We need a cookie press for the discount chains we supply: home bakers, soft piped-biscuit dough, a tray at a time. One hand holds and works it, the other steadies the baking sheet. Each squeeze should give one cookie, and the same size every time: 5.5 to 7.5 ml of dough, in a three-armed shape at least 30 mm across. One filling should hold at least 200 ml. Plan on 200,000 a year, and it has to leave the factory for under 4 euros or the chains won't take it.

Ordinary dough needs about 1.8 bar to come through a pattern, and the stiffest, straight from the fridge, 2.5 bar. People will squeeze thirty-odd times per filling, so I'd like no more than 90 N at the fingers with ordinary dough. Stiff dough may be harder work, but it mustn't break anything. Small hands have to reach round it: 75 mm at most from the back of the handle to the front of whatever the fingers pull. Empty, with its pattern in, it should weigh under 350 g, because it's held over the sheet the whole time.

The part that holds the dough and the pattern must come off without tools for washing up, and go back on with buttery hands. Anything that touches dough must be food grade and not rust. Closed up for storage, it should fit our 240 × 180 × 75 mm carton.

## Design

**What one squeeze has to do**

The dose, the pressure and the carton settle most of the press. At 2.5 bar, a piston in a 49 mm bore pushes with 0.25 × π × 24.5² = 471 N. At 1.8 bar it pushes with 339 N. The 471 N runs through dough, disc, ring, barrel, collar, screws and head to the trigger's pivot, so every joint on that path must carry it, and the pivot the fingers' pull as well.

**1. A 50 mm barrel.** Everything except the piston's stroke takes about 90 mm of length.
- A 40 mm barrel with the same wall has 1,195 mm² of bore. It needs 167 mm of stroke for 200 ml, which makes the press 257 mm long and too long for the carton.
- A 60 mm barrel raises the thrust to 683 N. With 12 mm of collar across its width, it takes 72 of the carton's 75 mm.
- At 50 mm the stroke is 124 mm and the capacity 1,886 mm² × 124 mm = 234 ml.

**2. A toothed rod.** A crank or screw needs a second hand. A tilting friction plate, as on a sealant gun, is cheap, but it feeds as far as the fingers pull. The dose limits allow 2.9 to 4.0 mm of feed, a window of about 4 mm at the fingers, and nobody repeats that thirty times. Teeth of 3.5 mm pitch give 3.5 × 1,886 = 6.6 ml a squeeze. A pawl on the trigger pushes the rod, and a sliding catch holds it while the pawl returns.

**Getting exactly one tooth, under load**

**3. Pawl travel.** The pawl moves 5.9 mm. It first takes up 1.1 mm of slack, which lets it drop in behind a tooth while the rod leans on the catch. Then it pushes 4.8 mm, 1.3 mm more than a pitch. Play and the give of the plastic are estimated to take 1.0 mm of that at full thrust. The remaining 0.3 mm lets the catch drop, and has to be tested.

**4. Hardened steel where the teeth meet.** The pawl bears on two rows of teeth, each 1 mm wide, over 1.3 mm of their depth: 471 / 2.6 = about 180 MPa. The catch sees about 235 MPa, roughly where annealed 304 yields. Rod, pawl and catch are therefore 420, hardened to about 46 HRC and passivated.

**5. The rod is a channel.** It is 9 mm square, bent from 1 mm strip, with 38 teeth on both edges: 35 full squeezes plus the three teeth between catch and pawl. Behind the last tooth the edges are cut away, so further squeezes no longer feed the rod, and the piston comes to rest 1.5 mm short of the disc. The guides touch only smooth faces, and the teeth clear them by 0.6 mm at each side.

**6. Trigger and hand.** The middle of the fingers is about 57 mm from the pivot and moves 21 mm in a 21.5° swing. That gives 21 / 5.9 = 3.6 to 1 on average, and about 3.4 to 1 midway, where the pawl moves fastest. The pivot lies between fingers and rod, so pulling back pushes the rod forward. The pawl also presses the rod sideways, so a shoe on the collar backs it.

**7. Release.** A button opposite the grip has two prongs that pass the rod and lift catch and pawl together. The catch's spring returns it.

**Opening with buttery hands**

**8. Three slanted ribs at each end of the barrel.** They lock in ring and collar with a 60° twist. Ribs welded on would mean six more pieces and six welds per press, which the 4 euros won't stand. Pressing them out of the 0.5 mm wall keeps the barrel one piece. Both ends are alike, so it fits either way round. A 1 mm wall would add about 89 g and break the mass limit.

**9. Ring and disc.** The ring has eight lobes for grip. Its thread is about 1 mm deep with a 30° bearing flank, so it strips off a plain core without an unscrewing mould. The disc is 0.8 mm hard-rolled 301 and seals directly on the barrel's squared end, with no gasket.

**10. Piston.** A thin acetal lip, 0.1 mm larger than the bore, is spread further by the dough. The relief inside it is wide and round, to wipe clean. The piston is 25 mm long, so that its socket meets the collar's floor with the rod on a whole tooth. If it were 1.5 mm shorter, the first squeeze after a refill would feed only 1.5 mm, or 2.8 ml.

**How each piece is made at 200,000 a year**

- Head, collar, trigger, button: moulded ABS. All but the trigger are straight pulls; the trigger needs two slides for its pin holes.
- Knob: ABS, moulded over the rod's end.
- Ring and piston: moulded acetal. The piston needs one slide for its snap window.
- Barrel: welded and drawn 304 tube, sawn, faced at both ends, ribs pressed outward, polished. The ribs need sloping flanks and round crests.
- Rod and pawl: progressive dies, with bends kept clear of teeth and holes. The catch is blanked in one stroke.
- Disc: one stroke of a compound die, then tumbled.
- Pins: 304, plain with rounded ends, headed from wire. Springs: 301.
- Bought: four 2.9 × 13 stainless tapping screws.

**Closing the ratchet from one side**

1. Fit the return spring and pivot pin in the trigger, then the pawl's spring, the pawl and its pin.
2. Lower this group into the head's open seats.
3. Lay in the button, then the catch with its spring.
4. Set on the collar. Its floor traps everything, and a ramp loads the catch spring.
5. Drive four screws from the back of the head, away from the dough.
6. Push the rod, with its knob, in from the back; it clicks past pawl and catch. Snap on the piston.
7. Twist on the barrel, then the ring with its disc.

**Against the brief**

- Dose 5.5 to 7.5 ml: met from the second squeeze, 6.6 ml by geometry. The first after a refill feeds a whole tooth too, 3.5 × 1,886 = 6.6 ml, but some of that fills the pattern and closes gaps in the dough, so the first cookie is to be tested.
- Pattern at least 30 mm: met by the disc, the slots reach a 35 mm circle, and two neighbouring arms span 31 mm. The cookie's own shape is still open, as told below.
- Capacity 200 ml: met, 234 ml.
- 90 N with ordinary dough: **missed**. It is 339 / 3.6 = 94 N before friction and an estimated 115 N with it, both averaged over the swing. Reaching 90 N takes about 6° more swing, which opens the trigger to about 77 mm, past the reach limit. I keep the reach. So the trigger must open 4° wider, to 74 mm, with 44 teeth of 3.0 mm (5.7 ml), a piston 0.5 mm shorter to suit them and 5.4 mm of pawl travel: 115 × 21.5/25.5 × 5.4/5.9 = 89 N. That is 1 N inside the limit on estimated friction, but only on average: midway it would be about 89 × 3.6/3.4 = 94 N, still too much. So the pawl's pin must also be moved to even out the lever, and the pawl's slack shortened, until the peak is below 90 N. The dose is only 0.2 ml above its least, so both must be measured.
- Reach 75 mm: met, 68 mm at the trigger's lower end.
- Stiffest dough, 2.5 bar: to be tested. The ring is estimated to slip over the ribs at 750 N or more, 600 N with every tolerance against it.
- Mass 350 g: estimated at 305 g, to be weighed.
- Washing without tools: met for barrel, ring and disc. The piston stays on the rod and is wiped. Twisting them back on with buttery hands is to be tested.
- Food grade, no rust: grades chosen for it, to be tested. The hardened 420 resists rust least, hence the passivating.
- Carton: met, about 216 × 160 × 62 mm with the rod pushed in.
- 4 euros: not costed, so tools, pieces and assembly must be priced at 200,000 a year before release. The one-piece barrel, stripped ring thread, stamped ratchet and its laying in from one side serve it.

Weak spots I accept, save the last three:
- The button is too stiff for a thumb under full dough pressure. The rod falls back 0.3 to 0.8 mm after each squeeze, which eases it, and it is normally released with the barrel empty.
- The ring leaves 7.4 ml under the disc, so a dose nearly fills it. With the ring on the sheet the three arms can run together. The cook can hold the ring just above the sheet, but both ways must be tried with dough, and the ring's front made deeper if the arms blur.
- The squeezed trigger stands at most about 7 mm proud of the grip, and its lower end sinks in, so finger room is tight there. Opened 4° wider, the trigger's heel also comes about 6.5 mm out of the grip (94 × sin 4°), a gap that cutting back the grip's edge alone would widen. Trigger and grip must both be made shallower there, with a finger's thickness left between them when squeezed, or they can nip a finger.
- Nothing limits an overload. On a blocked pattern about 200 N at the fingers (600 × 115 / 339), and only about 160 N with the wider trigger (600 × 89 / 339), can throw off ring and disc. A thicker ring alone won't cure it, as the barrel's thin wall gives under the ribs too, at both ends. The ribs must be longer and the ring's wall thicker, and everything from disc to trigger pivot must then be tested at a strong hand's full pull.

The model that follows has none of these changes yet. Barrel, ring, collar, grip, piston, trigger, pawl and the rod's teeth hold up its release.

design.py (build123d, millimetres) builds the pieces and their assembly, and ends with product, the parts list, where each made piece names the folder of its shop programs. Its other words: bodies: what moves as one, the first standing still; joins: how the copies of a body hold; joints: a tree, each at 0 in the pose drawn; after: joints that move first; holds_by: the pair that keeps a setting, or hand, or load; stops: copies that meet at the end of a range; followers: pushed along until they touch; springs: their two ends; order: each copy with the way it comes from, and how far; show: about six seconds of the product at work; stands: false if it is held, hung or bolted down; comes_out: pulls right out; yearly: how many are made in a year; spec: the ratings, loads, sizes and flows of such a product; turn: leaves its place by turning.

FILE: design.py
"""Cookie press: each squeeze of the trigger moves a toothed rod and its piston one tooth toward the disc.

The pawl on the trigger pushes the rod, the catch holds it, and the button lifts both so that the rod pulls back.
"""
from math import asin, atan2, cos, degrees, pi, radians, tan

from build123d import *


WALL, DRAFT, PLAY = 2.2, 0.6, 0.2

# Barrel and its three-start twist threads; both ends are alike
BARREL_R, BARREL_T, BARREL_L, BARREL_EDGE = 25, 0.5, 145, 0.1  # wall and broken edges
RIB_L, RIB_W, RIB_H, RIB_IN, FLANK = 13, 3.8, 1.2, 7, 30  # ribs pressed out of the wall
STARTS, LEAD, NOTCH_ARC, NOTCH_AT = 3, 9, 35, 10
TWIST, TRACK_ARC = 180 / STARTS, 80  # from a notch to tight, and the collar's track beyond the notch
RIB_AT, LUG_R, THREAD_R = NOTCH_AT + TWIST, BARREL_R + PLAY, BARREL_R + RIB_H + 0.05
RIB_SLANT = degrees(atan2(LEAD, 2 * pi * (BARREL_R + RIB_H / 2)))

# Front ring and disc
LOBES, HOLLOW_R = 8, 26
RING_R, RING_ROOT, RING_L, FLANGE_T, MOUTH_R = 30.5, 28, 18, 4, 24.2
DISC_R, DISC_T, SLOTS, SLOT_ENDS = BARREL_R + 0.1, 0.8, 3, ((5.8, 2.5), (14.7, 3))  # each end of a slot: distance, radius

# Collar, head and grip; side views are (x toward the grip's end, distance behind the seam)
COLLAR_R, COLLAR_ROOT, COLLAR_L, COLLAR_BLEND, COLLAR_BORE = 32.5, 29.3, 18.5, 6, 27.3
HEAD_R, HEAD_L, HEAD_EDGE, NECK_R, BAND_H = 28.8, 37, 5, 5, 0.8
GRIP_W, GRIP_ROOT, GRIP_RIM = 30.4, 34.5, 0.9
RAMP_X, PAD_W, PAD_L, PAD_FRONT_X, PAD_X = 30.3, 15, 15.5, 32, 35.5
GRIP_FRONT = [(GRIP_ROOT, 0), (39, 5.5), (46, 10), (56, 12.7), (73, 13.3), (92, 12.5), (111, 10.2), (126, 7.5)]
GRIP_BACK = [(125, -5, 0), (121.5, 47.5, 10), (80, 47.5, 220), (20, HEAD_L, 100), (-40, HEAD_L, 0), (-40, -5, 0)]  # with corner radii
GRIP_RIBS, WEB = (48, 80), 1.6
SEAT_IN, SEAT_T, SEAT_FROM, SEAT_L = 12.6, 2.4, -13, 40  # the two walls that carry pivot pin and catch

# The collar's floor closes the barrel; four screws from the back of the head hold it, and open the head for cleaning
FLOOR_T, RIM_T, RIM_R, BRIDGE_T, SHOE_H = 3, 7, 23, 5, 8  # the barrel seats on the rim, which hangs on a bridge behind each notch
SCREW_GRID, BOSS_R, BOSS_L, BOSS_RIB_H, PILOT_D, WELL_R = (21, 37.4, 2, 2), 3.2, 13, 7, 2.35, 3.3  # for 2.9 mm tapping screws

# Places in the product
AXIS_Z, BARREL_Y = 31, FLANGE_T + DISC_T
SEAM_Y = BARREL_Y + BARREL_L + RIM_T

# Rod, knob and piston
ROD_W, ROD_T, ROD_BEND = 9, 1, 1.5
PITCH, TOOTH_H, LAND, ROOT, RELIEF = 3.5, 1.8, 0.3, 0.9, 12
TEETH, TEETH_LEFT = 38, 24  # in all, so that the catch holds from the first squeeze, and squeezes left as drawn
BARB_AT, KEY_D, KEY_IN = 15, 1.5, 3.5  # the rod's two ends
KNOB_R, KNOB_H, KNOB_Y, KNOB_GRIP = 23.5, 11, 290, 8
PISTON_T, SKIRT_L, PISTON_L, WINDOW_H = 3, 14, 25, 4  # this length stops the rod on a whole tooth when pulled back
FACE_R, HUB_R, SPOKES = 13, 11, 8  # the piston's flat, and what stiffens it
LIP_R, LIP_L, LEAD_IN = BARREL_R - BARREL_T + 0.05, 6, 1.2  # the piston's lip is 0.1 mm larger than the bore
WINDOW_TOP = PISTON_T + BARB_AT + 2 * PLAY  # of the snap arm
ROOT_X = ROD_W / 2 - TOOTH_H
FORWARD = TEETH_LEFT * PITCH + 1.5  # the last squeeze ends short of the disc
PISTON_Y = BARREL_Y + FORWARD
BACKWARD = SEAM_Y - FLOOR_T - PISTON_Y - PISTON_L
ROD_Y = PISTON_Y + PISTON_T
ROD_L = KNOB_Y + KNOB_GRIP - ROD_Y

# Holding catch and release button
CATCH_T, CATCH_Y, CATCH_BACK, CATCH_LUG, TANG_L, TANG_W = 1.8, 0.1, 13, (-1, 8), 6, 2.5
COIL_D, COIL_WIRE, COIL_L, COIL_Y = 4.5, 0.5, 10, CATCH_Y + CATCH_T / 2  # catch spring as fitted
BUTTON_W, BUTTON_H, BUTTON_X = 14.4, 8, -35
SHOULDER_X, KEEPER_X, PRONG_H, PRONG_X, PRESS = -25.4, -12, 14, 2.3, 3
SLOPE = TOOTH_H / (PITCH - LAND - ROOT)
CATCH_X = ROOT_X + SLOPE * (CATCH_Y + CATCH_T - ROOT)
PUSHED = 3  # the pawl works this many teeth behind the catch
LAST_TOOTH = SEAM_Y + (PUSHED + TEETH_LEFT - 1) * PITCH - ROD_Y

# Trigger and drive pawl
TRIGGER_W, TRIGGER_WALL, SWING = 23, 2.8, 21.5
FINGERS, HOLLOW = [(36, 0), (43, -4.5), (58.5, -10), (73.5, -14), (88, -17.5), (102, -20.5)], 2  # crests, and depth between them
TRIGGER_TIP, TRIGGER_HEEL = (107, -20.5), (113.5, 10)
NOSE = [(20, 33), (6.5, 33), (6.5, 21), (13.5, 2), (26, 2), (28, 0)]
CHEEK_T, CHEEK_X = 3.4, 27  # the walls are thicker round the pins
PIVOT, PIVOT_D, PIVOT_L = Vector(19.5, 8.5), 6, 31.6
PAWL_PIN, PAWL_PIN_D, PAWL_PIN_L = Vector(14.5, 26.5), 5, 24.2
PAWL_T, PAWL_W, PAWL_H, PAWL_BEND, EAR_R, PAWL_TILT = 1.5, 16.4, 7, 2.25, 5, -10  # tilted at rest, square at half stroke
SLACK = 1.1  # at rest the pawl's edge is this far behind its tooth, so that it drops in under load too
PAWL_TIP = Vector(ROOT_X + SLOPE * (SLACK + PAWL_T - ROOT) + PAWL_T * tan(radians(PAWL_TILT)), PUSHED * PITCH + SLACK)
EYE = (PAWL_PIN - PAWL_TIP).rotate(Axis.Z, -PAWL_TILT)
TRIGGER_RIBS = (50, 80)
NOTCH_W, NOTCH_H = 11.4, 1.5  # in two ribs, for the return spring's legs
RETURN_WIRE, RETURN_R, PAWL_WIRE, PAWL_COIL_R = 1.2, 4, 0.6, 3.1  # the two torsion springs

DOUGH_BAR = 2.5  # the stiffest dough
THRUST = round(DOUGH_BAR / 10 * pi * (BARREL_R - BARREL_T) ** 2)


def both_sides(half):
    return half + [(x, -y, r) for x, y, r in reversed(half)]


def rounded(corners):
    """A polygon from (x, y, corner radius)."""
    with BuildSketch() as shape:
        Polygon(*[c[:2] for c in corners], align=None)
        for x, y, r in corners:
            if r:
                fillet(shape.vertices().sort_by_distance((x, y))[0], r)
    return shape.sketch


def lobed(outer, root):
    """Outline of ring and collar: round hollows between eight lobes."""
    with BuildSketch() as outline:
        Circle(outer)
        with PolarLocations(root + HOLLOW_R, LOBES):
            Circle(HOLLOW_R, mode=Mode.SUBTRACT)
        fillet(outline.vertices(), 2)
    return outline.sketch


def flank(r):
    """Half the width of a barrel's rib at this radius."""
    return RIB_W / 2 - (r - BARREL_R) * tan(radians(FLANK))


def threads(section, rib_z, start, arc):
    """Three lengths of thread; the section and the start are measured from the middle of a barrel's rib."""
    with BuildPart() as thread:
        with BuildSketch(Plane.XZ):
            Polygon(*section, align=None)
        sweep(path=Edge.make_helix(LEAD, LEAD * arc / 360, LUG_R), is_frenet=True)
    return [Pos(0, 0, rib_z + LEAD * start / 360) * Rot(0, 0, RIB_AT + start + k * 360 / STARTS) * thread.part for k in range(STARTS)]


def rib(inset):
    """Solid form of a barrel's rib, this far under its skin."""
    foot, crest, thinner = BARREL_R - BARREL_T / 2 - inset, BARREL_R + RIB_H - inset, inset / cos(radians(FLANK))
    with BuildPart() as form:
        with BuildSketch(Plane.XZ.rotated((0, 0, -30))):
            add(rounded(both_sides([(crest, flank(crest) - thinner, BARREL_T + 0.1 - inset), (foot, flank(foot) - thinner, 0)])))
        revolve(axis=Axis.Z, revolution_arc=60)
        with BuildSketch():  # sloping ends
            add(rounded(both_sides([(BARREL_R + 3, RIB_L / 2 - inset - 1.5, 0), (BARREL_R - 3, RIB_L / 2 - inset + 0.8, 0)])))
        extrude(amount=RIB_W, both=True, mode=Mode.INTERSECT)
    return Rot(RIB_SLANT, 0, 0) * form.part


def tube():
    with BuildPart() as plain:
        with BuildSketch():
            Circle(BARREL_R)
            Circle(BARREL_R - BARREL_T, mode=Mode.SUBTRACT)
        extrude(amount=BARREL_L)
        chamfer(plain.edges().filter_by(GeomType.CIRCLE), BARREL_EDGE)
    return plain.part


def make_barrel():
    outside, inside = rib(0), rib(BARREL_T)
    with BuildPart() as barrel:
        add(tube())
        with Locations((0, 0, RIB_IN), (0, 0, BARREL_L - RIB_IN)), PolarLocations(0, STARTS, RIB_AT):
            add(outside)
            add(inside, mode=Mode.SUBTRACT)
    return barrel.part


def make_ring():
    with BuildPart() as ring:
        with BuildSketch(-Plane.XY.offset(RING_L)):
            add(lobed(RING_R, RING_ROOT))
        extrude(amount=RING_L, taper=DRAFT)
        fillet(ring.edges().group_by(Axis.Z)[0], 1.5)
        with BuildSketch(Plane.XZ):  # mouth, seat of the disc, threaded bore
            Polygon((0, 0), (MOUTH_R + 0.7, 0), (MOUTH_R + 0.2, 0.5), (MOUTH_R, FLANGE_T), (DISC_R + PLAY, FLANGE_T),
                    (THREAD_R, BARREL_Y + 1), (THREAD_R + 0.17, RING_L), (0, RING_L), align=None)
        revolve(axis=Axis.Z, mode=Mode.SUBTRACT)
        crest, root, arc = LUG_R + 0.15, THREAD_R + 0.5, 360 / STARTS - NOTCH_ARC  # sloping flanks let it strip off its core
        add(threads([(crest, flank(crest)), (root, flank(root)), (root, RIB_W + 0.6), (crest + 0.03, RIB_W - 0.8)], BARREL_Y + RIB_IN, -arc / 2, arc))
    return ring.part


def slot_corners():
    """A slot of the disc, as (x, y, corner radius)."""
    (near, small), (far, large) = SLOT_ENDS
    spread = (large - small) / (far - near)
    half = [(far + large, large * (1 + spread), large - 0.05), (near - small, small * (1 - spread), small - 0.05)]
    return both_sides(half)


def make_disc():
    slot = rounded(slot_corners())
    with BuildPart() as disc:
        with BuildSketch():
            Circle(DISC_R)
            with PolarLocations(0, SLOTS, start_angle=90):
                add(slot, mode=Mode.SUBTRACT)
        extrude(amount=DISC_T)
    return disc.part


def ramp_pocket(grow=0):  # keeps the collar's wall even
    with BuildPart() as pocket:
        for z, depth, width in ((-10 - grow, 1.2, 22), (0, 3.2, 24)):
            with BuildSketch(Plane.XY.offset(z)), Locations((HEAD_R + 0.45 * depth, 0)):
                RectangleRounded(depth + grow, width + grow, 0.5)
        loft()
    return pocket.part


def sectors(inner, outer, start, arc):
    """Three pieces of a ring."""
    with BuildSketch() as shape:
        with PolarLocations(0, STARTS, start):
            Polygon((0, 0), (2 * outer, 0), Vector(2 * outer, 0).rotate(Axis.Z, arc), align=None)
        Circle(outer, mode=Mode.INTERSECT)
        Circle(inner, mode=Mode.SUBTRACT)
    return shape.sketch


def tracks():
    """Behind the collar's lugs the barrel's ribs turn in these; they run out through the floor."""
    with BuildPart() as track:
        extrude(sectors(BARREL_R, COLLAR_BORE, NOTCH_AT + NOTCH_ARC / 2 - 1, TRACK_ARC), amount=-COLLAR_L, taper=DRAFT)
        section = [(RIM_R, -flank(RIM_R)), (HEAD_R, -flank(HEAD_R)), (HEAD_R, -8), (RIM_R, -8)]
        add(threads(section, -RIM_T - RIB_IN, -TWIST, 100), mode=Mode.SUBTRACT)
    return track.part


def rod_guide():
    """A slot round the rod's smooth faces. Its tongue runs in the channel, and the teeth touch nothing."""
    with BuildSketch() as slot:
        with Locations((-ROD_W / 2 - PLAY, 0)):
            RectangleRounded(2 * ROD_W, ROD_W + 2 * PLAY, ROD_BEND + ROD_T + PLAY, align=(Align.MIN, Align.CENTER))
        offset(amount=-ROD_T - 2 * PLAY, mode=Mode.SUBTRACT)
        split(bisect_by=Plane.YZ.offset(ROOT_X), keep=Keep.BOTTOM)
        with Locations((ROOT_X + TOOTH_H / 2 + PLAY, 0)), GridLocations(0, ROD_W - ROD_T, 1, 2):
            RectangleRounded(TOOTH_H + 1.6, ROD_T + 1.2, 0.4)
    return slot.sketch


def floor_fittings():
    """What stands on the back of the collar's floor."""
    with BuildPart() as fittings:
        with BuildSketch():  # fingers that trap the pivot pin
            with Locations((PIVOT.X, 0)), GridLocations(0, 2 * SEAT_IN + SEAT_T, 1, 2):
                Rectangle(PIVOT_D - 2 * PLAY, SEAT_T)
            Circle(BARREL_R - PLAY, mode=Mode.INTERSECT)
        extrude(amount=PIVOT.Y - PIVOT_D / 2, taper=DRAFT)
        with BuildSketch():  # a rib through each pair of bosses
            with GridLocations(0, SCREW_GRID[1], 1, 2):
                Rectangle(2 * BARREL_R, WALL)
            Circle(BARREL_R - PLAY, mode=Mode.INTERSECT)
        extrude(amount=BOSS_RIB_H, taper=DRAFT)
        for z, r, height, mode in ((0, BOSS_R, BOSS_L, Mode.ADD), (BOSS_L, PILOT_D / 2, -BOSS_L, Mode.SUBTRACT)):  # screw bosses
            with BuildSketch(Plane.XY.offset(z)), GridLocations(*SCREW_GRID):
                Circle(r)
            extrude(amount=height, taper=DRAFT, mode=mode)
        stop, back = SHOULDER_X + WALL + PRESS, -ROD_W / 2 - PLAY
        with BuildSketch():  # one end stops the button, the other backs the rod opposite the pawl
            with Locations((stop + 1, 0), (back - 1, 0)):
                Rectangle(2, ROD_W - 1)
            with Locations(((stop + back) / 2, 0)):
                Rectangle(back - stop - 2, WEB)
        extrude(amount=SHOE_H, taper=DRAFT)
        with BuildSketch(), Locations((CATCH_BACK + COIL_L, 0)):  # seat of the catch spring; its ramp loads it as the collar goes on
            Rectangle(3.2, 6, align=(Align.MIN, Align.CENTER))
        extrude(amount=6.5, taper=DRAFT)
        chamfer(fittings.edges(Select.LAST).group_by(Axis.Z)[-1].sort_by(Axis.X)[0], 2.2, 3.5, reference=fittings.faces(Select.LAST).sort_by(Axis.Z)[-1])
    return fittings.part


def make_collar():
    with BuildPart() as collar:
        parting = Plane.XY.offset(-COLLAR_BLEND)
        for plane, length in ((parting, COLLAR_BLEND), (-parting, COLLAR_L - COLLAR_BLEND)):
            with BuildSketch(plane):
                add(lobed(COLLAR_R, COLLAR_ROOT))
                Polygon((28.5, 13), (28.5, -13), (20, -23), (40, -23), (40, 23), (20, 23), align=None, mode=Mode.SUBTRACT)
            extrude(amount=length, taper=1)
        fillet(collar.edges().group_by(Axis.Z)[0], 0.5)
        with BuildSketch(Plane.XZ):  # the lobes run out into the head
            with BuildLine():
                blend = RadiusArc((HEAD_R + 0.2, 0), (COLLAR_R + 0.2, -COLLAR_BLEND), 7)
                Polyline(blend @ 1, (COLLAR_R + 0.2, 0), blend @ 0)
            make_face()
        revolve(axis=Axis.Z, mode=Mode.SUBTRACT)
        ramp = (-COLLAR_L, RAMP_X, GRIP_W / 2 - 0.3), (0, GRIP_ROOT, GRIP_W / 2)
        pad = (-PAD_L, PAD_FRONT_X, PAD_W / 2 - 0.2), (0, PAD_X, PAD_W / 2)
        for ends, hollow, corner in ((ramp, 0.8, 2.5), (pad, 0.4, 0.8)):  # ramp up to the grip; the back of its pad is the trigger's stop
            for z, reach, half in ends:
                with BuildSketch(Plane.XY.offset(z)) as section:
                    with BuildLine():
                        Polyline((reach, half), (20, half), (20, -half), (reach, -half))
                        SagittaArc((reach, -half), (reach, half), hollow)
                    make_face()
                    fillet(section.vertices().group_by(Axis.X)[-1], corner)
            loft()
        add(ramp_pocket(), mode=Mode.SUBTRACT)
        with BuildSketch(Plane.XZ):  # bore, seat of the barrel, floor
            Polygon((0, -COLLAR_L), (LUG_R + 0.15, -COLLAR_L), (LUG_R, -RIM_T), (RIM_R, -RIM_T), (RIM_R - 4, -FLOOR_T), (0, -FLOOR_T), align=None)
        revolve(axis=Axis.Z, mode=Mode.SUBTRACT)
        with BuildSketch(Plane.XY.offset(-COLLAR_L)):  # notches let the ribs in
            add(sectors(BARREL_R - 0.1, COLLAR_BORE, NOTCH_AT - NOTCH_ARC / 2, NOTCH_ARC))
        extrude(amount=COLLAR_L - BRIDGE_T, taper=DRAFT, mode=Mode.SUBTRACT)
        add(tracks(), mode=Mode.SUBTRACT)
        extrude(rod_guide(), amount=-FLOOR_T, mode=Mode.SUBTRACT)
        add(floor_fittings())
        with BuildSketch(Plane.YZ.offset(CATCH_BACK - 1)), Locations((0, COIL_Y)):  # trough for the catch spring
            Circle(COIL_D / 2 + PLAY)
        extrude(amount=COIL_L + 1, mode=Mode.SUBTRACT)
    return collar.part


def housing(inset):
    """Solid form of head and grip, this far under their skin."""
    with BuildPart() as form:
        with BuildSketch() as plan:
            Circle(HEAD_R - inset)
            Rectangle(150, GRIP_W - 2 * inset, align=(Align.MIN, Align.CENTER))
            fillet(plan.vertices().filter_by_position(Axis.X, 0, HEAD_R), NECK_R + inset)
        extrude(amount=50, taper=DRAFT)
        with BuildSketch(Plane.XZ):
            add(rounded(GRIP_BACK))
            if inset:
                offset(amount=-inset)
        extrude(amount=HEAD_R + 1, both=True, mode=Mode.INTERSECT)
        sides = [f for f in form.faces() if f.center().X < TRIGGER_TIP[0] and abs(f.normal_at().Z) < 0.1]
        rim = [e for e in form.edges() if e.center().Z > 1 and sum(e in f.edges() for f in sides) == 1]
        fillet(rim, HEAD_EDGE - inset)
    return form.part


def trigger_gap():
    """The room in front of the grip."""
    with BuildPart() as gap:
        with BuildSketch(Plane.XZ):
            with BuildLine():
                edge = Spline(GRIP_FRONT)
                Polyline(edge @ 1, (GRIP_FRONT[-1][0], -10), (GRIP_ROOT, -10), edge @ 0)
            make_face()
        extrude(amount=GRIP_W, both=True)
    return gap.part


def stop_height(x):
    """Where the back edge of the squeezed trigger lies."""
    a, b = (PIVOT + (Vector(p) - PIVOT).rotate(Axis.Z, SWING) for p in (NOSE[0], TRIGGER_HEEL))
    return a.Y + (x - a.X) * (b.Y - a.Y) / (b.X - a.X)


def make_head():
    with BuildPart() as inside:
        with BuildSketch():
            with Locations((SEAT_FROM, SEAT_IN)):
                Rectangle(SEAT_L, SEAT_T, align=Align.MIN)
            with Locations((PIVOT.X, SEAT_IN)):  # thicker under the pin
                Rectangle(2 * PIVOT_D, PIVOT_L / 2 - SEAT_IN - PLAY, align=(Align.CENTER, Align.MIN))
            mirror(about=Plane.XZ)
        extrude(amount=HEAD_L, taper=-DRAFT)
        with BuildSketch(Plane.XY.offset(PRONG_H + PLAY)), Locations((KEEPER_X, 0)):  # keeps the button down
            Rectangle(WEB, 2 * SEAT_IN + SEAT_T)
        with BuildSketch(Plane.XY.offset(BOSS_L - 1.5)):  # screw wells, each joined to the shell
            for well in GridLocations(*SCREW_GRID).local_locations:
                with Locations(well):
                    Circle(WELL_R + 1.5)
                    Rectangle(WELL_R + 3, 2 * WELL_R, rotation=degrees(atan2(well.position.Y, well.position.X)), align=(Align.MIN, Align.CENTER))
        extrude(amount=HEAD_L, taper=-DRAFT)
        with BuildSketch(Plane.XZ):  # the trigger bottoms on these ribs
            for x in GRIP_RIBS:
                Polygon((x, stop_height(x)), (x + WEB, stop_height(x + WEB)), (x + WEB + 0.3, 50), (x - 0.3, 50), align=None)
        extrude(amount=GRIP_W, both=True)
        with Locations((GRIP_RIBS[0], 0, stop_height(GRIP_RIBS[0]))):
            Box(4 * WEB, NOTCH_W, 2 * NOTCH_H, mode=Mode.SUBTRACT)
        add(housing(WALL * 0.7), mode=Mode.INTERSECT)
    with BuildPart() as head:
        with BuildSketch():  # raised band opposite the grip
            Circle(HEAD_R + BAND_H)
        extrude(amount=HEAD_L - 0.5, taper=DRAFT)
        fillet(head.edges().group_by(Axis.Z)[-1], 3.5)
        with BuildSketch():
            Rectangle(2 * HEAD_R, GRIP_W - 2, align=(Align.MAX, Align.CENTER))
        extrude(amount=HEAD_L, taper=DRAFT, mode=Mode.INTERSECT)
        add(housing(0))
        add(housing(WALL), mode=Mode.SUBTRACT)
        gap = add(trigger_gap(), mode=Mode.SUBTRACT)
        fillet([e for e in head.edges() if e.center().X > GRIP_ROOT + 1 and gap.distance_to(e.center()) < 0.01], GRIP_RIM)
        add(inside.part)
        with BuildSketch(Plane.XY.offset(BUTTON_H + PLAY)), Locations((-HEAD_R, 0)):  # notch for the button
            Rectangle(10, BUTTON_W + 2 * PLAY)
        extrude(amount=-2 * BUTTON_H, taper=-DRAFT, mode=Mode.SUBTRACT)
        with BuildSketch(Plane.XY.offset(HEAD_L)):
            add(rod_guide())
        extrude(amount=-WALL, mode=Mode.SUBTRACT)
        with BuildPart(mode=Mode.SUBTRACT):  # seats of the pivot pin, closed at its ends
            with BuildSketch(Plane.XZ), Locations(PIVOT):
                seat = PIVOT_D / 2
                Circle(seat)
                Polygon((seat, 0), (-seat, 0), (-seat - 0.15, -PIVOT.Y), (seat + 0.15, -PIVOT.Y), align=None)
            extrude(amount=HEAD_R, both=True)
            with BuildSketch():
                Rectangle(2 * HEAD_R, PIVOT_L + 4 * PLAY)
            extrude(amount=HEAD_L, taper=DRAFT, mode=Mode.INTERSECT)
        with BuildSketch(Plane.XZ), Locations((CATCH_LUG[0] - 1, 0)):  # track of the catch's lugs
            Rectangle(CATCH_LUG[1] - CATCH_LUG[0] + PRESS + 1.5, CATCH_T + 2 * CATCH_Y, align=Align.MIN)
        extrude(amount=SEAT_IN + SEAT_T + 0.5, both=True, mode=Mode.SUBTRACT)
        for z, r, depth in ((BOSS_L, BOSS_R, -BOSS_L), (BOSS_L + WALL, WELL_R, HEAD_L)):  # sockets that locate the collar, and wells
            with BuildSketch(Plane.XY.offset(z)), GridLocations(*SCREW_GRID):
                Circle(r)
            extrude(amount=depth, taper=-DRAFT, mode=Mode.SUBTRACT)
        with GridLocations(*SCREW_GRID):
            Hole(1.6)
    return head.part

def make_button():
    """Its two prongs reach past the rod and push catch and pawl out of the teeth."""
    with BuildPart() as button:
        with BuildSketch(Plane.YZ.offset(SHOULDER_X)), Locations((0, CATCH_Y)):
            RectangleRounded(BUTTON_W, BUTTON_H - CATCH_Y, 1.5, align=(Align.CENTER, Align.MIN))
        extrude(amount=BUTTON_X - SHOULDER_X, taper=1)
        fillet(button.edges().group_by(Axis.X)[0], 1.2)
        with BuildSketch(Plane.YZ.offset(SHOULDER_X)), Locations((0, CATCH_Y)):  # prongs
            Rectangle(BUTTON_W, PRONG_H - CATCH_Y, align=(Align.CENTER, Align.MIN))
        extrude(amount=CATCH_X - 0.3 - SHOULDER_X, taper=DRAFT)
        with Locations((PRONG_X, 0, 2.4)):
            Box(2, BUTTON_W, PRONG_H, align=(Align.MIN, Align.CENTER, Align.MIN), mode=Mode.SUBTRACT)
        with BuildSketch(Plane.YZ.offset(SHOULDER_X + WALL)):
            Rectangle(ROD_W + PLAY, 3 * PRONG_H)
        with BuildSketch(Plane.YZ.offset(BUTTON_X + 2)), Locations((0, BUTTON_H / 2)):
            RectangleRounded(ROD_W - 0.5, BUTTON_H - 4, 1)
        extrude(amount=40, taper=-DRAFT, mode=Mode.SUBTRACT)
    return button.part

def catch_corners():
    """Tang for the spring, back, lugs, wings and working edge, as (x, y, corner radius)."""
    gap, side, lug, r = BUTTON_W / 2 + 1, SEAT_IN - PLAY, SEAT_IN + SEAT_T, CATCH_T / 2
    start, end = CATCH_LUG
    return both_sides([(CATCH_BACK + TANG_L, TANG_W / 2, r), (CATCH_BACK, TANG_W / 2, 0.3), (CATCH_BACK, side, r),
                       (end, side, r), (end, lug, r), (start, lug, r),
                       (start, side, r), (start - 4, side, r), (start - 4, gap, r), (CATCH_X, gap, r)])


def make_catch():
    with BuildPart() as catch:
        extrude(rounded(catch_corners()), amount=CATCH_T)
    return catch.part


def finger_line(inset):
    """Front of the trigger, this far under its skin: a slope, then four hollows."""
    crests = [(x, y + inset * (1.1 if y else 1)) for x, y in FINGERS]
    with BuildLine() as front:
        Line(crests[:2])
        for a, b in zip(crests[1:], crests[2:]):
            SagittaArc(a, b, HOLLOW)
    return front.line


def trigger_side():
    with BuildSketch() as side:
        with BuildLine():
            Polyline(FINGERS[-1], TRIGGER_TIP, TRIGGER_HEEL, *NOSE, FINGERS[0])
            add(finger_line(0))
        make_face()
        fillet([v for v in side.vertices() if v.X < PIVOT.X], 7.5)
        fillet([v for v in side.vertices() if GRIP_ROOT < v.X < TRIGGER_HEEL[0] - 1], 2)
    return side.sketch


def trigger_wedge(inset):
    """The trigger's two drafted sides."""
    with BuildPart() as wedge:
        with BuildSketch(Plane.YZ):
            front, half = TRIGGER_TIP[1] - 1, TRIGGER_W / 2 - inset
            add(rounded(both_sides([(front + 70, half + 70 * tan(radians(DRAFT)), 0), (front, half, 0)])))
        extrude(amount=150)
    return wedge.part


def trigger_room(inset):
    """The hollow of the trigger, this far under its skin; open at the back and between the cheeks."""
    with BuildPart() as room:
        with BuildSketch():
            with BuildLine():
                crests = add(finger_line(inset)).vertices().sort_by(Axis.X)
                tip = Vector(TRIGGER_TIP) + (-inset, 0)
                way = Vector(TRIGGER_HEEL) - TRIGGER_TIP
                Polyline(crests[-1], tip + way * (1.1 * inset / way.Y), tip + way * 2, (0, 40), (0, -5), (NOSE[-1][0], -5), (NOSE[-1][0] + 0.2, inset), crests[0])
            make_face()
        extrude(amount=TRIGGER_W, both=True)
        add(trigger_wedge(inset), mode=Mode.INTERSECT)
        with BuildPart(mode=Mode.SUBTRACT):
            Box(2 * CHEEK_X, 100, 2 * TRIGGER_W)
            add(trigger_wedge(CHEEK_T), mode=Mode.SUBTRACT)
    return room.part


def make_trigger():
    rib_top = PIVOT.Y - RETURN_R - RETURN_WIRE / 2 + NOTCH_H
    with BuildPart() as trigger:
        extrude(trigger_side(), amount=TRIGGER_W, both=True)
        add(trigger_wedge(0), mode=Mode.INTERSECT)
        fillet([e for e in trigger.edges() if abs(e.center().Z) > 1 and e.center().Y < 0.1], 1.5)
        with BuildPart(mode=Mode.SUBTRACT):
            add(trigger_room(TRIGGER_WALL))
            with BuildSketch(Plane.XZ.offset(-rib_top)):  # cross ribs; the first seats the spring
                with Locations([(x, 0) for x in TRIGGER_RIBS]):
                    Rectangle(WEB, TRIGGER_W)
            extrude(amount=30, taper=-DRAFT, mode=Mode.SUBTRACT)
        with Locations((TRIGGER_RIBS[0], rib_top)):
            Box(4 * WEB, 2 * NOTCH_H, NOTCH_W, mode=Mode.SUBTRACT)
        for centre, d in ((PIVOT, PIVOT_D), (PAWL_PIN, PAWL_PIN_D)):
            with Locations(centre):
                Hole(d / 2)
    return trigger.part


def make_pawl():  # a channel whose web pushes on both rows of teeth
    with BuildPart() as pawl:
        with BuildSketch(Plane.YZ):
            RectangleRounded(60, PAWL_W, PAWL_BEND + PAWL_T, align=(Align.MIN, Align.CENTER))
            offset(amount=-PAWL_T, mode=Mode.SUBTRACT)
        extrude(amount=20)
        with BuildSketch():
            add(rounded([(0, 0, 0), (PAWL_H, 0, 0), *pawl_ear()]))
            with Locations(EYE):
                Circle(PAWL_PIN_D / 2, mode=Mode.SUBTRACT)
        extrude(amount=PAWL_W, both=True, mode=Mode.INTERSECT)
    return pawl.part


def pawl_ear():
    x, y, _ = EYE
    root = PAWL_BEND + 2 * PAWL_T
    return [(PAWL_H, root, 1), (x + EAR_R, y - 2, 3.5), (x + EAR_R, y + EAR_R, 4), (x - EAR_R, y + EAR_R, 4), (0, root, 1)]


def rod_edge():
    """The toothed edge, as (x, distance along the rod): neck with the piston's barb, teeth, relief, notch that keys the knob."""
    tip = ROD_W / 2
    edge = [(ROOT_X, 0), (ROOT_X, BARB_AT - 3), (tip, BARB_AT - 0.5), (tip, BARB_AT), (ROOT_X, BARB_AT)]
    for k in reversed(range(TEETH)):
        face = LAST_TOOTH - k * PITCH
        edge += [(ROOT_X, face - PITCH + ROOT), (tip, face - LAND), (tip, face), (ROOT_X, face)]
    edge += [(ROOT_X, LAST_TOOTH + RELIEF), (tip, LAST_TOOTH + RELIEF + 1)]
    key = ROD_L - KEY_IN
    return edge + [(tip, key - 1), (ROOT_X, key - 1), (ROOT_X, key + 1), (tip, key + 1), (tip, ROD_L)]


def make_rod():
    with BuildPart() as rod:
        with BuildSketch(), Locations((-ROD_W / 2, 0)):
            RectangleRounded(2 * ROD_W, ROD_W, ROD_BEND + ROD_T, align=(Align.MIN, Align.CENTER))
            offset(amount=-ROD_T, mode=Mode.SUBTRACT)
        extrude(amount=ROD_L)
        with BuildSketch(Plane.XZ):
            Polygon(*rod_edge(), (-ROD_W, ROD_L), (-ROD_W, 0), align=None)
        extrude(amount=ROD_W, both=True, mode=Mode.INTERSECT)
        with BuildSketch(Plane.YZ), Locations((0, KEY_IN), (0, ROD_L - KEY_IN)):  # pilot holes for the die
            Circle(KEY_D / 2)
        extrude(amount=-ROD_W, mode=Mode.SUBTRACT)
    return rod.part


def knob_dome(inset):
    with BuildPart() as dome:
        with BuildSketch(Plane.XZ) as section:
            with BuildLine():
                rim = Polyline((0, KNOB_H - inset), (0, 0), (KNOB_R - inset, 0), (KNOB_R - inset - 0.3, 6.5 - inset * 0.6))
                TangentArc(rim @ 0, rim @ 1, tangent=(1, 0))
            make_face()
            fillet(section.vertices().sort_by(Axis.Y)[2], 3.5 - inset)
        revolve(axis=Axis.Z)
    return dome.part


def make_knob():
    socket = ROD_W + 3
    with BuildPart() as knob:
        add(knob_dome(0))
        with BuildPart(mode=Mode.SUBTRACT):
            add(knob_dome(WALL))
            with BuildSketch():  # socket and its four corner posts
                Rectangle(socket, socket)
                with GridLocations(socket, socket, 2, 2):
                    Circle(2)
            with BuildSketch(Plane.XY.offset(3.5)):  # four ribs
                Rectangle(2 * KNOB_R, 1)
                Rectangle(1, 2 * KNOB_R)
            extrude(amount=KNOB_H, taper=-DRAFT, mode=Mode.SUBTRACT)
        with BuildSketch(), Locations((0.5, 0)):  # core inside the channel
            Rectangle(ROD_W - 3, ROD_W - 4)
        extrude(amount=KNOB_GRIP, taper=DRAFT, mode=Mode.SUBTRACT)
        add(Pos(0, 0, KNOB_GRIP - ROD_L) * make_rod(), mode=Mode.SUBTRACT)
    return knob.part


def make_piston():
    inner, outer, r = ROD_W / 2 + 0.15, ROD_W / 2 + 2, LIP_R
    with BuildPart() as piston:
        with BuildSketch(Plane.XZ):  # flat, wide round relief that wipes clean, thin lip that the dough spreads, guiding skirt
            add(rounded([(0, 0, 0), (FACE_R, 0, 10), (r - 1.3, LIP_L, 2), (r - 1, 0, 0), (r - 0.45, 0, 0), (r, LEAD_IN, 0),
                         (r - 0.45, LIP_L - 1, 0), (r - 0.55, SKIRT_L, 0), (0, SKIRT_L, 0)]))
        revolve(axis=Axis.Z)
        with BuildPart(mode=Mode.SUBTRACT):  # the back is cored between hub, spokes and skirt
            with BuildSketch(Plane.XZ):
                Polygon((HUB_R + WEB + 0.2, PISTON_T), (r - 4.5, LIP_L + 1), (r - 2.4, LIP_L + 1), (r - 2.2, SKIRT_L), (HUB_R + WEB, SKIRT_L), align=None)
                Polygon((0, PISTON_T), (HUB_R - 0.2, PISTON_T), (HUB_R, SKIRT_L), (0, SKIRT_L), align=None)
            revolve(axis=Axis.Z)
            with BuildSketch(Plane.XY.offset(SKIRT_L)), PolarLocations(HUB_R + WEB / 2, SPOKES):
                Rectangle(r, WEB, align=(Align.MIN, Align.CENTER))
            extrude(amount=-SKIRT_L, taper=-DRAFT, mode=Mode.SUBTRACT)
        with BuildSketch(Plane.XY.offset(PISTON_T)):  # socket for the rod, the arm that snaps over its barbs, a post in its channel
            Polygon((0, outer), (-outer, outer), (-outer, -outer), (0, -outer), (0, -inner), (-inner, -inner), (-inner, inner), (0, inner), align=None)
            with Locations((ROOT_X + 1.15, 0)):
                Rectangle(2, 2 * outer + 1)
            with Locations((inner - ROD_W + ROD_T, 0)):
                Rectangle(ROD_W / 2, 2.6, align=(Align.MIN, Align.CENTER))
        extrude(amount=PISTON_L - PISTON_T, taper=DRAFT)
        with BuildSketch(Plane.YZ.offset(ROOT_X)), Locations((0, WINDOW_TOP)):
            Rectangle(ROD_W + 4 * PLAY, WINDOW_H, align=(Align.CENTER, Align.MAX))
        extrude(amount=3, mode=Mode.SUBTRACT)
    return piston.part


def pin(d, length):
    with BuildPart() as plain:
        Cylinder(d / 2, length)
        fillet(plain.edges().filter_by(GeomType.CIRCLE), 0.4)
    return plain.part


def make_pivot_pin():
    return pin(PIVOT_D - PLAY, PIVOT_L)


def make_pawl_pin():
    return pin(PAWL_PIN_D - PLAY / 2, PAWL_PIN_L)


def heading(centre, point, aside):
    """Direction of a spring's leg that runs this much further left of the coil's centre than of the point."""
    way = Vector(point) - centre
    return degrees(atan2(way.Y, way.X) - asin(aside / way.length))


# Torsion springs: wire, coil radius, pitch, whole turns, then direction and length of each leg
RETURN_SPRING = (RETURN_WIRE, RETURN_R, 1.3, 7, (0, 36),
                 (heading(PIVOT, (GRIP_RIBS[0] + WEB, stop_height(GRIP_RIBS[0]) + NOTCH_H), RETURN_R + RETURN_WIRE / 2), 44))
PAWL_HEEL = PAWL_TIP + Vector(PAWL_H, PAWL_T + 0.5).rotate(Axis.Z, PAWL_TILT)
PAWL_SPRING = (PAWL_WIRE, PAWL_COIL_R, 2.1, 5, (heading(PAWL_PIN, PAWL_HEEL, -PAWL_COIL_R - PAWL_WIRE / 2), 17),
               (heading(PAWL_PIN, PIVOT, PAWL_COIL_R + (PIVOT_D - PLAY + PAWL_WIRE) / 2), 19.5))


def coil_path(wire, radius, pitch, turns, first, last):
    """Centre line: in along the first leg, clockwise round the pin, out along the last."""
    height = pitch * (turns + (first[0] - last[0] + 180) % 360 / 360)
    coil = Pos(0, 0, -height / 2) * Rot(0, 0, first[0] - 90) * Edge.make_helix(pitch, height, radius, lefthand=True)
    legs = [Vector(length, 0).rotate(Axis.Z, angle) for angle, length in (first, last)]
    return [Edge.make_line(coil @ 0 + legs[0], coil @ 0), coil, Edge.make_line(coil @ 1, coil @ 1 + legs[1])]


def torsion_spring(sizes):
    first, coil, last = coil_path(*sizes)
    with BuildPart() as spring:
        with BuildSketch(Plane(coil @ 0, z_dir=first % 0)):
            Circle(sizes[0] / 2)
        sweep(path=coil, is_frenet=True)
        for end, leg in zip(spring.faces().filter_by(GeomType.PLANE).sort_by(Axis.Z), (first, last)):
            extrude(end, amount=leg.length)
    return spring.part


def make_return_spring():
    return torsion_spring(RETURN_SPRING)


def make_pawl_spring():
    return torsion_spring(PAWL_SPRING)


def make_catch_spring():
    with BuildPart() as spring:
        with BuildSketch():
            Circle(COIL_D / 2)
            Circle(COIL_D / 2 - COIL_WIRE, mode=Mode.SUBTRACT)
        extrude(amount=COIL_L)
    return spring.part


def at(x, y):
    """A point of the side view, in the product."""
    return [x, SEAM_Y + y, AXIS_Z]


def on_axis(y):
    return Location((0, y, AXIS_Z), (-90, 0, 0))


PIVOT_AT, PAWL_AT = at(PIVOT.X, PIVOT.Y), at(PAWL_PIN.X, PAWL_PIN.Y)


def tip(spring, centre, end):
    return list(Vector(centre) + Wire(coil_path(*spring)) @ end)


if __name__ == "__main__":
    with BuildPart() as screw:  # pan-head tapping screw 2.9 x 13
        with BuildSketch(Plane.XZ):
            Polygon((0, -13), (0.3, -13), (1.45, -10.68), (1.45, 0), (2.75, 0), (2.75, 1.4), (1.8, 2.4), (0, 2.4), align=None)
        revolve(axis=Axis.Z)
    assembly = Compound(children=[
        on_axis(SEAM_Y) * make_head(),  # Head-1
        on_axis(SEAM_Y) * make_collar(),  # Collar-1
        *[on_axis(SEAM_Y + BOSS_L + WALL) * place * screw.part for place in GridLocations(*SCREW_GRID)],  # Screw
        on_axis(BARREL_Y) * make_barrel(),  # Barrel-1
        on_axis(0) * make_ring(),  # Ring-1
        on_axis(FLANGE_T) * make_disc(),  # Disc-1
        on_axis(ROD_Y) * make_rod(),  # Rod-1
        on_axis(KNOB_Y) * make_knob(),  # Knob-1
        on_axis(PISTON_Y) * make_piston(),  # Piston-1
        Location(at(0, 0)) * make_trigger(),  # Trigger-1
        Location(PIVOT_AT) * make_pivot_pin(),  # Pivot pin-1
        Location(PIVOT_AT) * make_return_spring(),  # Return spring-1
        Location(at(PAWL_TIP.X, PAWL_TIP.Y), (0, 0, PAWL_TILT)) * make_pawl(),  # Pawl-1
        Location(PAWL_AT) * make_pawl_pin(),  # Pawl pin-1
        Location(PAWL_AT) * make_pawl_spring(),  # Pawl spring-1
        on_axis(SEAM_Y + CATCH_Y) * make_catch(),  # Catch-1
        Location(at(CATCH_BACK, COIL_Y), (0, 90, 0)) * make_catch_spring(),  # Catch spring-1
        on_axis(SEAM_Y) * make_button(),  # Button-1
    ])

FRONT, BACK, UP = [0, -1, 0], [0, 1, 0], [0, 0, 1]
product = {
    "name": "Cookie press",
    "yearly": 200000,
    "pieces": {
        **{name: {"folder": name.lower(), "material": material, "finish": "#d2d4d3 plastic"} for name, material in [
            ("Head", "ABS"), ("Collar", "ABS"), ("Trigger", "ABS"), ("Button", "ABS"), ("Knob", "ABS"),
            ("Ring", "acetal (POM)"), ("Piston", "acetal (POM)")]},  # food grades
        **{name: {"folder": name.lower().replace(" ", "_"), "material": "stainless " + grade, "finish": "stainless steel"} for name, grade in [
            ("Barrel", "steel 304"), ("Pivot pin", "steel 304"), ("Pawl pin", "steel 304"),
            ("Rod", "steel 420"), ("Pawl", "steel 420"), ("Catch", "steel 420"),
            ("Disc", "spring steel 301"),  # hard-rolled: soft sheet would dish under the dough
            ("Return spring", "spring steel 301"), ("Pawl spring", "spring steel 301"), ("Catch spring", "spring steel 301")]},
        "Screw": {"bought": "TAPPING 2.9x13", "material": "stainless steel 304", "finish": "stainless steel"},
    },
    "bodies": {
        "frame": ["Head-1"],
        "barrel": ["Barrel-1"],
        "ring": ["Ring-1", "Disc-1"],  # the disc lies loose in the ring until the barrel clamps it
        "plunger": ["Rod-1", "Knob-1", "Piston-1"],
        "trigger": ["Trigger-1", "Pivot pin-1", "Pawl pin-1", "Pawl spring-1"],  # both pins are free to turn, trapped by the head
        "pawl": ["Pawl-1"],
        "catch": ["Catch-1"],
        "button": ["Button-1"],
    },
    "joins": [
        ["Knob-1", "Rod-1", "overmould"],
        ["Piston-1", "Rod-1", "snap"],
    ],
    "joints": [
        {"name": "squeeze", "type": "hinge", "on": "frame", "moves": "trigger", "at": PIVOT_AT, "axis": UP, "range": [0, SWING]},
        # the pawl has no stops of its own: this is the swing that rod and button give it
        {"name": "pawl", "type": "hinge", "on": "trigger", "moves": "pawl", "at": PAWL_AT, "axis": UP, "range": [-5, 6]},
        {"name": "catch", "type": "slide", "on": "frame", "moves": "catch", "at": at(CATCH_X, COIL_Y), "axis": [1, 0, 0], "range": [0, PRESS]},
        {"name": "release", "type": "slide", "on": "frame", "moves": "button", "at": at(BUTTON_X, BUTTON_H / 2), "axis": [1, 0, 0], "range": [0, PRESS]},
        {"name": "feed", "type": "slide", "on": "frame", "moves": "plunger", "at": at(0, 0), "axis": FRONT, "range": [-BACKWARD, FORWARD],
         "after": {"release": PRESS}, "holds_by": ["Catch-1", "Rod-1"]},
        {"name": "barrel twist", "type": "screw", "on": "frame", "moves": "barrel", "at": at(0, 0), "axis": FRONT, "pitch": LEAD, "range": [0, TWIST], "comes_out": True},
        {"name": "ring twist", "type": "screw", "on": "barrel", "moves": "ring", "at": at(0, -SEAM_Y), "axis": FRONT, "pitch": LEAD, "range": [0, TWIST], "comes_out": True},
    ],
    "stops": [
        {"joint": "squeeze", "at": 0, "between": ["Trigger-1", "Collar-1"]},
        {"joint": "squeeze", "at": SWING, "between": ["Trigger-1", "Head-1"]},
        {"joint": "release", "at": 0, "between": ["Button-1", "Head-1"]},
        {"joint": "release", "at": PRESS, "between": ["Button-1", "Collar-1"]},
        {"joint": "feed", "at": FORWARD, "between": ["Piston-1", "Disc-1"]},
        {"joint": "feed", "at": -BACKWARD, "between": ["Piston-1", "Collar-1"]},
    ],
    "followers": [
        {"joint": "pawl", "between": ["Pawl-1", "Rod-1", "Button-1"], "toward": -1},
        {"joint": "catch", "between": ["Catch-1", "Rod-1", "Button-1"], "toward": -1},
    ],
    "springs": [
        {"copy": "Return spring-1", "from": ["trigger", tip(RETURN_SPRING, PIVOT_AT, 0)], "to": ["frame", tip(RETURN_SPRING, PIVOT_AT, 1)]},
        {"copy": "Pawl spring-1", "from": ["pawl", tip(PAWL_SPRING, PAWL_AT, 0)], "to": ["trigger", tip(PAWL_SPRING, PAWL_AT, 1)]},
        {"copy": "Catch spring-1", "from": ["catch", at(CATCH_BACK, COIL_Y)], "to": ["frame", at(CATCH_BACK + COIL_L, COIL_Y)]},
    ],
    "order": [
        {"put": ["Head-1"]},
        {"group": "lever", "steps": [
            {"put": ["Trigger-1"]},
            {"put": ["Return spring-1"], "from": BACK, "travel": 30},
            {"put": ["Pivot pin-1"], "from": UP, "travel": 35},
            {"put": ["Pawl spring-1"], "from": [-1, 0, 0], "travel": 25},
            {"put": ["Pawl-1"], "from": [-1, 0, 0], "travel": 25},
            {"put": ["Pawl pin-1"], "from": UP, "travel": 30}]},
        {"put": ["@lever"], "from": FRONT, "travel": 50},
        {"put": ["Button-1"], "from": FRONT, "travel": 25},
        {"group": "holder", "steps": [{"put": ["Catch-1"]}, {"put": ["Catch spring-1"], "from": [1, 0, 0], "travel": 10}]},
        {"put": ["@holder"], "from": FRONT, "travel": 25},
        {"put": ["Collar-1"], "from": FRONT, "travel": 70},
        {"put": ["Screw-1", "Screw-2", "Screw-3", "Screw-4"], "from": BACK, "travel": 40},
        {"group": "rod", "steps": [{"put": ["Rod-1"]}, {"put": ["Knob-1"], "from": BACK, "travel": 20}]},
        {"put": ["@rod"], "from": BACK, "travel": 120},  # it clicks forward past the sprung pawl and catch
        {"put": ["Piston-1"], "from": FRONT, "travel": 30},
        {"put": ["Barrel-1"], "turn": {"at": at(0, 0), "axis": FRONT, "angle": TWIST}, "from": FRONT, "travel": 80},
        {"group": "front", "steps": [{"put": ["Ring-1"]}, {"put": ["Disc-1"], "from": BACK, "travel": 20}]},
        {"put": ["@front"], "turn": {"at": at(0, 0), "axis": FRONT, "angle": TWIST}, "from": FRONT, "travel": 30},
    ],
    "show": [
        *[step for k in (1, 2, 3) for step in (
            {"move": {"squeeze": SWING, "feed": k * PITCH + 1.2}, "seconds": 0.8},
            {"move": {"squeeze": 0, "feed": k * PITCH}, "seconds": 0.6})],
        {"move": {"release": PRESS}, "seconds": 0.4},
        {"move": {"feed": -10 * PITCH}, "seconds": 1.2},
        {"move": {"release": 0}, "seconds": 0.4},
    ],
    "stands": False,
    "spec": {
        "work": [{"drive": "squeeze", "by": "hand", "out": "feed", "travel": PITCH, "newtons": THRUST}],  # through the ratchet
        "loads": [{"joint": "squeeze", "newtons": 170}, {"in": "Barrel-1", "bar": DOUGH_BAR},
                  {"on": "Piston-1", "newtons": THRUST, "way": BACK, "at": [0, PISTON_Y, AXIS_Z]},  # the dough
                  {"joint": "feed", "newtons": 100}],  # a hand on the knob
        "flows": [{"of": "dough", "bar": DOUGH_BAR, "in": [0, PISTON_Y - 5, AXIS_Z], "out": [0, FLANGE_T - 1, AXIS_Z - 10], "bore": 4}],
    },
}
